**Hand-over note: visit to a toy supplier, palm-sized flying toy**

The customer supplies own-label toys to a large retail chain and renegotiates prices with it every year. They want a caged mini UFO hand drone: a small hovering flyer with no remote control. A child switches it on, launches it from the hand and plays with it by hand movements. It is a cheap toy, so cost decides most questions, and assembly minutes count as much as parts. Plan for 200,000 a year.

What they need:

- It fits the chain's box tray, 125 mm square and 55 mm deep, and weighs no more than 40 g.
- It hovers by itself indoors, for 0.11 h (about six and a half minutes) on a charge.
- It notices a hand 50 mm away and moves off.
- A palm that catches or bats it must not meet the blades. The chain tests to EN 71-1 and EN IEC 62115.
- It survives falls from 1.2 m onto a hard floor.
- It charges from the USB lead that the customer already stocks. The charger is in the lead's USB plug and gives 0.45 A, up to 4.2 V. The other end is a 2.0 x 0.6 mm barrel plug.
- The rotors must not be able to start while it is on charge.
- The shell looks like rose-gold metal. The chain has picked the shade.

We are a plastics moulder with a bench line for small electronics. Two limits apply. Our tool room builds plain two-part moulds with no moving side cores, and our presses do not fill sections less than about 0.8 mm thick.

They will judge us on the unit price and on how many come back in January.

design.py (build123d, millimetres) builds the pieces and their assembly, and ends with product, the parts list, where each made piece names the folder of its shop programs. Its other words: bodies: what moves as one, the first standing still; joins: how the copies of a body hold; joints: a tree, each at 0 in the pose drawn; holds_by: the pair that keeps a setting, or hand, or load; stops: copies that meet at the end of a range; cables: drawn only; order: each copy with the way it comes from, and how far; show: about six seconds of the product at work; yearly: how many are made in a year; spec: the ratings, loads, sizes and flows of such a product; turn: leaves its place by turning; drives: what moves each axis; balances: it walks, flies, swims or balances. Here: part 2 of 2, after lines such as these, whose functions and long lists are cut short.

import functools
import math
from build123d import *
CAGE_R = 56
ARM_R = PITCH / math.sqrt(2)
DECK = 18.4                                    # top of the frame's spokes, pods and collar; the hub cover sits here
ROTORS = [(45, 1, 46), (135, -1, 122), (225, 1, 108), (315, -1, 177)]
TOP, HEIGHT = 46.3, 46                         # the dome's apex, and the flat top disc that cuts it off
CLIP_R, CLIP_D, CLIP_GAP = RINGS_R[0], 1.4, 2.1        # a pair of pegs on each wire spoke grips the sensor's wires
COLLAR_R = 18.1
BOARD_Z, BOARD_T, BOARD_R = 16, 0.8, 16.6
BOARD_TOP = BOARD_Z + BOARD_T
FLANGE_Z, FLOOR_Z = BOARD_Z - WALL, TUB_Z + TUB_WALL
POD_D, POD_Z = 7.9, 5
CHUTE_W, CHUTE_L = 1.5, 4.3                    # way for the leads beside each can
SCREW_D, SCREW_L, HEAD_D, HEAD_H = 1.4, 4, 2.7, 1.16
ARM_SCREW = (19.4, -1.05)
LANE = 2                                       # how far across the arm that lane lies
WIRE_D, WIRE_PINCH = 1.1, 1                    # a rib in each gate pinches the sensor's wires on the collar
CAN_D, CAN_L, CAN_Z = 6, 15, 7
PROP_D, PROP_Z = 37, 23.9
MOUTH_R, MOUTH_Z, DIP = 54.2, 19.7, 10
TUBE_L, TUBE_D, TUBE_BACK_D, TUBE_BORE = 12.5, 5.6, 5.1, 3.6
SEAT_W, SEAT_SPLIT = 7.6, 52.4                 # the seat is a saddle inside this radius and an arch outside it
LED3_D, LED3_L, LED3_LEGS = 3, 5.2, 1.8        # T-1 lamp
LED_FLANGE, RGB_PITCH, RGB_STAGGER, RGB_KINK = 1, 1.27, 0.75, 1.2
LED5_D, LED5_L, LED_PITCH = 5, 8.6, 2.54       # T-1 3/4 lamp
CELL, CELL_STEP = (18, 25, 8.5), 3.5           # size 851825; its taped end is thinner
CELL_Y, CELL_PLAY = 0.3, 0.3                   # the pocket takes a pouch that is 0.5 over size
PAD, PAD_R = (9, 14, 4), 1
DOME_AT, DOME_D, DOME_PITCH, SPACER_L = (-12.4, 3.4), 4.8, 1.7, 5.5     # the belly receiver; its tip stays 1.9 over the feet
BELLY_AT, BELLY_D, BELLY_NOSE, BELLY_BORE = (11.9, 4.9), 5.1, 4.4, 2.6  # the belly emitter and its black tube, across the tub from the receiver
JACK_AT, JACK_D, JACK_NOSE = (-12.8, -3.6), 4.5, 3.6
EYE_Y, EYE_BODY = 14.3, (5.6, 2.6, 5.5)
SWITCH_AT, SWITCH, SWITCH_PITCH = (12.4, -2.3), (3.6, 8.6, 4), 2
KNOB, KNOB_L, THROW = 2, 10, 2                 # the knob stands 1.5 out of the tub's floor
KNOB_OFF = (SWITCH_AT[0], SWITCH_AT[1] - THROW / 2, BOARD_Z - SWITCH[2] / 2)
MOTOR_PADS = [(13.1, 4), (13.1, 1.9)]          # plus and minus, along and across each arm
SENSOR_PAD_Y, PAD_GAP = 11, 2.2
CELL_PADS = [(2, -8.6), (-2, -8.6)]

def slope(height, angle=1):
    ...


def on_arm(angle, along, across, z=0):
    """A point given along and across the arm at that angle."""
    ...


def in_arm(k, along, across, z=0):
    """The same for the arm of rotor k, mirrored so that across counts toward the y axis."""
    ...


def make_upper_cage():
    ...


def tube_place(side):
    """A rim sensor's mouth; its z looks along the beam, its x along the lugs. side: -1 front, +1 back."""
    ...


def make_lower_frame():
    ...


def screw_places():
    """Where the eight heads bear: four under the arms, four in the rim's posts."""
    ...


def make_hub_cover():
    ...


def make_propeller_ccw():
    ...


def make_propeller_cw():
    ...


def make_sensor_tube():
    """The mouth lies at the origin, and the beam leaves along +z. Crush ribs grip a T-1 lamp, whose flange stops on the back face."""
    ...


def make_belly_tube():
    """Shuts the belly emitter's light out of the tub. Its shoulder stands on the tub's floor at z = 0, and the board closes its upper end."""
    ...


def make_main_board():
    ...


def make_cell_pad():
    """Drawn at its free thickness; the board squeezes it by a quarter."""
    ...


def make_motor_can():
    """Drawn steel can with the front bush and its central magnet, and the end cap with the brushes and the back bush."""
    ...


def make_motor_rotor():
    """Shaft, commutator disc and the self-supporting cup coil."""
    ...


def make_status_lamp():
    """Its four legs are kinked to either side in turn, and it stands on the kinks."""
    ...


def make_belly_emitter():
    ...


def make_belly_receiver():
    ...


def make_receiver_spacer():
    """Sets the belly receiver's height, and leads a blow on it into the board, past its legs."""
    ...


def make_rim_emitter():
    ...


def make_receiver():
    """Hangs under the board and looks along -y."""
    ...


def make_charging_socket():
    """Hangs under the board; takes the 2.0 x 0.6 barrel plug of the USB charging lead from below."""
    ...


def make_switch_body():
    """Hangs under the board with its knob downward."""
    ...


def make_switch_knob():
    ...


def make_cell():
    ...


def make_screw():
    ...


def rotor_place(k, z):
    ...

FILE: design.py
if __name__ == "__main__":
    can, rotor, screw, eye, emitter = make_motor_can(), make_motor_rotor(), make_screw(), make_receiver(), make_rim_emitter()
    assembly = Compound(children=[
        Location() * make_lower_frame(),  # Lower frame-1
        Location() * make_upper_cage(),  # Upper cage-1
        Location() * make_hub_cover(),  # Hub cover-1
        *[rotor_place(k, CAN_Z) * can for k in (0, 2)],  # Motor can CCW
        *[rotor_place(k, CAN_Z) * can for k in (1, 3)],  # Motor can CW
        *[rotor_place(k, CAN_Z) * rotor for k in (0, 2)],  # Motor rotor CCW
        *[rotor_place(k, CAN_Z) * rotor for k in (1, 3)],  # Motor rotor CW
        *[rotor_place(k, PROP_Z) * make_propeller_ccw() for k in (0, 2)],  # Propeller CCW
        *[rotor_place(k, PROP_Z) * make_propeller_cw() for k in (1, 3)],  # Propeller CW
        *[tube_place(side) * make_sensor_tube() for side in (-1, 1)],  # Sensor tube
        *[tube_place(side) * Location((0, 0, -TUBE_L - LED_FLANGE)) * emitter for side in (-1, 1)],  # Rim emitter
        Location((0, 0, BOARD_Z)) * make_main_board(),  # Main board-1
        Location((0, 0, BOARD_TOP + RGB_KINK)) * make_status_lamp(),  # Status lamp-1
        Location((*BELLY_AT, BOARD_Z), (180, 0, 90)) * make_belly_emitter(),  # Belly emitter-1
        Location((*BELLY_AT, FLOOR_Z)) * make_belly_tube(),  # Belly tube-1
        Location((*DOME_AT, BOARD_Z - SPACER_L), (180, 0, 90)) * make_belly_receiver(),  # Belly receiver-1
        Location((*DOME_AT, BOARD_Z - SPACER_L)) * make_receiver_spacer(),  # Receiver spacer-1
        *[Location((0, side * EYE_Y, BOARD_Z), turn) * eye for side, turn in ((-1, 0), (1, 180))],  # Receiver
        Location((*JACK_AT, BOARD_Z)) * make_charging_socket(),  # Charging socket-1
        Location((*SWITCH_AT, BOARD_Z)) * make_switch_body(),  # Switch body-1
        Location(KNOB_OFF) * make_switch_knob(),  # Switch knob-1
        Location((0, CELL_Y, FLOOR_Z)) * make_cell(),  # Cell-1
        Location((0, 0, BOARD_Z - PAD[2])) * make_cell_pad(),  # Cell pad-1
        *[Location(at, (180, 0, 0)) * screw for at in screw_places()],  # Screw
    ])


# ---------------------------------------------------------------- wiring
def motor_lead(k, pole, colour):
    """From under the can, up the chute, along the lane beside the boss's socket and down into the board. pole: 0 plus, 1 minus."""
    side, (along, across) = 1 - 2 * pole, MOTOR_PADS[pole]
    chute, rise, z = 0.3 * side, ARM_R - CHUTE_L + 0.65, DECK - 0.7 + 0.3 * side
    way = [((ARM_R + 0.2, chute, CAN_Z), (-1, 0, -1)), ((ARM_R - 1.9, chute, POD_Z + 1.3), (-1, 0, 0)), ((rise, chute, CAN_Z + 1.1), (0, 0, 1)),
           ((rise, chute, z - 2), (0, 0, 1)), ((rise - 2, chute + 0.3, z), (-1, 0.3, 0)), ((ARM_SCREW[0] + 1, LANE - 0.2, z), (-1, 0.2, 0)),
           ((ARM_SCREW[0] - 1.5, LANE + 0.3, z), (-1, 0.25, 0.15)), ((along + 2, across - 0.3 * side, DECK + 0.2), (-1, 0.2 * side, 0)),
           ((along, across, BOARD_TOP), (-0.2, 0, -1))]
    return {"d": 0.5, "finish": f"{colour} plastic", "through": [["frame", in_arm(k, *at), in_arm(k, *to)] for at, to in way]}


def sensor_lead(side, pole, colour):
    """From a rim emitter's leg, along the spoke, between its pegs and through the cover's gate into the board."""
    x, leg = 2 * pole - 1, (tube_place(side) * Pos(0, 0, -TUBE_L - LED_FLANGE - LED3_LEGS)).position
    lane, inward = x * WIRE_D / 2, -side
    way = [((x * LED_PITCH / 2, leg.Y, leg.Z), (0, inward, 0)), ((lane, side * CLIP_R, DECK + WIRE_D), (0, inward, -0.1)),
           ((lane, side * (COLLAR_R - 0.6), DECK + WIRE_PINCH / 2), (0, inward, 0)), ((x * PAD_GAP / 2, side * SENSOR_PAD_Y, BOARD_TOP), (0, inward, -1))]
    return {"d": WIRE_D, "finish": f"{colour} plastic", "through": [["frame", at, to] for at, to in way]}


def cell_lead(pole, colour):
    """From the cell's taped end, over its back beside the pad, and up into the board: long enough to be soldered with the cell lying beside the board."""
    (x, y), top = CELL_PADS[pole], FLOOR_Z + CELL[2]
    side, end = math.copysign(1, x), CELL_Y + CELL[1] / 2 - 0.8
    lane = side * (PAD[0] / 2 + 1.2)
    way = [((lane, end, top - CELL_STEP), (0, 0, 1)), ((lane, end, top - 2.2), (0, 0, 1)), ((lane, end - 3.2, top + 1), (0, -1, 0)),
           ((lane, y + 3.6, top + 0.6), (0, -1, 0)), ((x + side * 1.6, y + 0.3, top + 1), (-side, -0.4, 0.5)), ((x, y, BOARD_Z), (-side * 0.3, 0, 1))]
    return {"d": 1.0, "finish": f"{colour} plastic", "through": [["frame", at, to] for at, to in way]}


ROSE = {"material": "ABS", "finish": "#e8bba8 metallic paint"}
MOTOR = "coreless DC motor 615, 6 x 15 mm, 0.8 mm shaft, 3.7 V 4 W, 0.8 ohm winding, 59000 rpm"
MOTORS = {"CCW": f"{MOTOR}, anticlockwise type, white lead plus, black minus", "CW": f"{MOTOR}, clockwise type, red lead plus, blue minus"}
SLIDE_SWITCH = "upright slide switch SPDT 0.5 A, 2 mm pitch, 10 mm knob"
LEAD_COLOURS = {-1: ("red", "blue"), 1: ("white", "black")}
CANS, COILS, PROPELLERS = ([f"{piece} {copy}" for copy in ("CCW-1", "CW-1", "CCW-2", "CW-2")] for piece in ("Motor can", "Motor rotor", "Propeller"))
ON_BOARD = ["Belly emitter-1", "Belly receiver-1", "Receiver-1", "Receiver-2", "Charging socket-1"]
FOUR = (1, 2, 3, 4)
ABOVE, BELOW = [0, 0, 1], [0, 0, -1]
SWING = 3.4                                    # a sensor tube slides in with its tail raised by this angle


def beam(side, length, dip=DIP):
    return [0, side * length * math.cos(math.radians(dip)), -length * math.sin(math.radians(dip))]


def tube_swing(side):
    return {"at": [0, side * SEAT_SPLIT, MOUTH_Z + slope(MOUTH_R - SEAT_SPLIT, DIP)], "axis": [-side, 0, 0], "angle": SWING}


product = {
    "name": "Caged mini UFO hand drone",
    "yearly": 200000,
    "pieces": {
        "Lower frame": {"folder": "lower_frame", **ROSE},
        "Upper cage": {"folder": "upper_cage", **ROSE},
        "Hub cover": {"folder": "hub_cover", **ROSE},
        "Propeller CCW": {"folder": "propeller_ccw", "material": "PP", "finish": "#26272a plastic"},
        "Propeller CW": {"folder": "propeller_cw", "material": "PP", "finish": "#26272a plastic"},
        "Sensor tube": {"folder": "sensor_tube", "material": "ABS", "finish": "black plastic"},
        "Belly tube": {"folder": "belly_tube", "material": "ABS", "finish": "black plastic"},
        "Main board": {"folder": "main_board", "material": "FR4", "finish": "green plastic"},
        "Cell pad": {"folder": "cell_pad", "material": "foam", "finish": "black rubber"},
        **{f"Motor {part} {hand}": {"bought": motor, "material": "steel", "finish": "chrome", "grams": grams}
           for hand, motor in MOTORS.items() for part, grams in (("can", 1.5), ("rotor", 0.3))},
        "Cell": {"bought": "lithium-polymer cell 851825, 3.7 V 300 mAh 20C, 2C charge, with protection circuit and a PTC thermistor in series as its fuse",
                 "finish": "aluminium", "grams": 7.3},
        "Status lamp": {"bought": "RGB LED 5 mm, common cathode, 3 V 0.06 W, clear, staggered legs", "finish": "clear", "grams": 0.3},
        "Belly emitter": {"bought": "infrared LED 3 mm 940 nm 1.4 V 0.07 W, dark lens, no flange", "finish": "black plastic", "grams": 0.1},
        "Belly receiver": {"bought": "infrared receiver module 38 kHz, 2.5 to 5.5 V, round end-looking 4.8 mm dark dome", "finish": "black plastic", "grams": 0.3},
        "Receiver spacer": {"bought": "nylon spacer for three-legged lamps, 4.8 x 5.5 mm", "material": "PA6", "finish": "black plastic", "grams": 0.1},
        "Rim emitter": {"bought": "infrared LED 3 mm 940 nm 1.4 V 0.07 W, dark lens", "finish": "black plastic", "grams": 0.1},
        "Receiver": {"bought": "infrared receiver module 38 kHz, 2.5 to 5.5 V, side-looking, legs OUT, GND, VS", "finish": "black plastic", "grams": 0.2},
        "Charging socket": {"bought": "upright DC socket 2.0 x 0.6 mm, 1 A", "material": "PA6", "finish": "black plastic", "grams": 0.35},
        "Switch body": {"bought": SLIDE_SWITCH, "finish": "zinc steel", "grams": 0.25},
        "Switch knob": {"bought": SLIDE_SWITCH, "finish": "black plastic", "grams": 0.03},
        "Screw": {"bought": f"TAPPING {SCREW_D}x{SCREW_L}"},
    },
    "bodies": {"frame": ["Lower frame-1"], "knob": ["Switch knob-1"],
               **{f"rotor {n}": [COILS[n - 1], PROPELLERS[n - 1]] for n in FOUR}},
    # Cans and rim emitters lie in 0.1 of play, and only three sharp crush ribs press on each; the cover's caps hold the cans' upper ends
    "joins": [*[[can, "Lower frame-1", "press"] for can in CANS],
              *[[prop, coil, "press"] for prop, coil in zip(PROPELLERS, COILS)],
              *[[f"Sensor tube-{n}", "Lower frame-1", "snap"] for n in (1, 2)],
              *[[f"Rim emitter-{n}", f"Sensor tube-{n}", "press"] for n in (1, 2)],
              *[[part, "Main board-1", "solder"] for part in [*ON_BOARD, "Status lamp-1", "Switch body-1"]],
              # The pad is self-adhesive on both faces, and presses the cell into its pocket
              ["Cell pad-1", "Main board-1", "glue"], ["Cell pad-1", "Cell-1", "glue"]],
    "joints": [*[{"name": f"rotor {n}", "type": "hinge", "on": "frame", "moves": f"rotor {n}", "at": on_arm(arm, ARM_R, 0, CAN_Z + CAN_L), "axis": [0, 0, hand]}
                 for n, (arm, hand, _) in zip(FOUR, ROTORS)],
               {"name": "power", "type": "slide", "on": "frame", "moves": "knob", "at": KNOB_OFF, "axis": [0, 1, 0],
                "range": [0, THROW], "holds_by": ["Switch knob-1", "Switch body-1"]}],
    "stops": [{"joint": "power", "at": end, "between": ["Switch knob-1", "Switch body-1"]} for end in (0, THROW)],
    # Flat out on a half-full cell (3.8 V behind 0.14 ohm) each motor takes 1.1 A and gives 0.6 mN m at 36500 rpm, and its propeller lifts 15.5 g.
    # Less 15 % for the cage that is 1.4 times the weight. The peak is one motor's at 3.4 A, which the cell gives while the other three hover.
    "drives": [{"joint": f"rotor {n}", "by": [CANS[n - 1], COILS[n - 1]], "rated": 0.0006, "peak": 0.002, "speed": 59000 * 6} for n in FOUR],
    # It flies by the program in its controller, which is no part of this design
    "balances": True,
    # Rails: VBAT, 3.7 V from the cell (6 A at 20C; 2.3 A in hover, 5 A flat out when full).
    #        CHARGE, 0.45 A up to 4.2 V at the socket J1. The charger and its lamp sit in the plug of the USB lead, a bought accessory that is left out
    #        +3V0, 3.0 V and 0.1 A from the regulator U4.
    # Slide switch SW1 (0.5 A): on, it joins the cell to the regulator; off, to the socket. So the motors cannot start on charge: pull-downs hold their gates low.
    # Motors 1 to 4: low-side MOSFETs Q1 to Q4 (5 A; a stalled motor takes 4.6) with flyback diodes; two leads each through the arms to M1 to M4.
    #        Plus goes to VBAT on all four, and the motor's type sets the direction. They return through the shunt R15, which the amplifier U8 reads (0.25 V an ampere).
    #        By that U1 ramps them up within the cell's 6 A, and cuts all four within 0.1 s when a jammed one adds 2 A or more.
    # Rim emitters: outputs of U1 through 82 ohms (21 mA at most); a red and black pair each along the spokes to D3 and D4.
    # Status lamp (D1), belly emitter (D2), receivers (U5 front, U6 back, U7 belly), motion sensor (U2) and barometer (U3) are soldered to the board. Cell: a pair to BT1.
    "cables": [*[motor_lead(k, pole, colour) for k in range(4) for pole, colour in enumerate(LEAD_COLOURS[ROTORS[k][1]])],
               *[sensor_lead(side, pole, colour) for side in (-1, 1) for pole, colour in enumerate(("red", "black"))],
               *[cell_lead(pole, colour) for pole, colour in enumerate(("red", "black"))]],
    "order": [
        {"put": ["Lower frame-1"]},
        {"put": ["Belly tube-1"], "from": ABOVE, "travel": 20},
        *[{"group": f"sensor {n}", "steps": [{"put": [f"Sensor tube-{n}"]}, {"put": [f"Rim emitter-{n}"], "from": beam(side, -1), "travel": 8}]}
          for n, side in ((1, -1), (2, 1))],
        # All leads are soldered on the bench, with both faces of the board open: motors, rim emitters, and last the cell, which is then folded onto its pad
        {"group": "board", "steps": [{"put": ["Main board-1"]}, {"put": ["Status lamp-1"], "from": ABOVE, "travel": 5},
                                     {"put": ["Receiver spacer-1"], "from": BELOW, "travel": 5}, {"put": ON_BOARD, "from": BELOW, "travel": 10},
                                     {"put": ["Switch body-1", "Switch knob-1"], "from": BELOW, "travel": 5},
                                     {"put": ["Cell pad-1"], "from": BELOW, "travel": 15}, {"put": ["Cell-1"], "from": BELOW, "travel": 15}]},
        # Board and cell go in as one, and come out as one. Motors and sensors follow on their leads, which are tautest when they are home
        {"put": ["@board"], "from": ABOVE, "travel": 20},
        {"put": CANS + COILS, "from": ABOVE, "travel": 13},
        *[{"put": [f"@sensor {n}"], "turn": tube_swing(side), "path": [beam(side, -4, DIP + SWING), [0, 0, 10]]} for n, side in ((1, -1), (2, 1))],
        {"put": ["Hub cover-1"], "from": ABOVE, "travel": 20},
        {"put": [f"Screw-{n}" for n in FOUR], "from": BELOW, "travel": 20},
        {"put": PROPELLERS, "from": ABOVE, "travel": 10},
        {"put": ["Upper cage-1"], "from": ABOVE, "travel": 15},
        {"put": [f"Screw-{n + 4}" for n in FOUR], "from": BELOW, "travel": 20},
    ],
    "show": [{"move": {"power": THROW}, "seconds": 0.5}, {"light": True, "seconds": 0.5},
             {"move": {f"rotor {n}": 720 for n in FOUR}, "seconds": 1.2, "steady": True},
             {"move": {f"rotor {n}": 3240 for n in FOUR}, "seconds": 2, "steady": True},
             {"move": {f"rotor {n}": 5400 if n < 3 else 6480 for n in FOUR}, "seconds": 2, "steady": True}],
    "spec": {"size": [2 * CAGE_R, 2 * CAGE_R, HEIGHT], "grams": 33, "volts": 3.7, "watts": 8.5, "run_hours": 0.11},
}
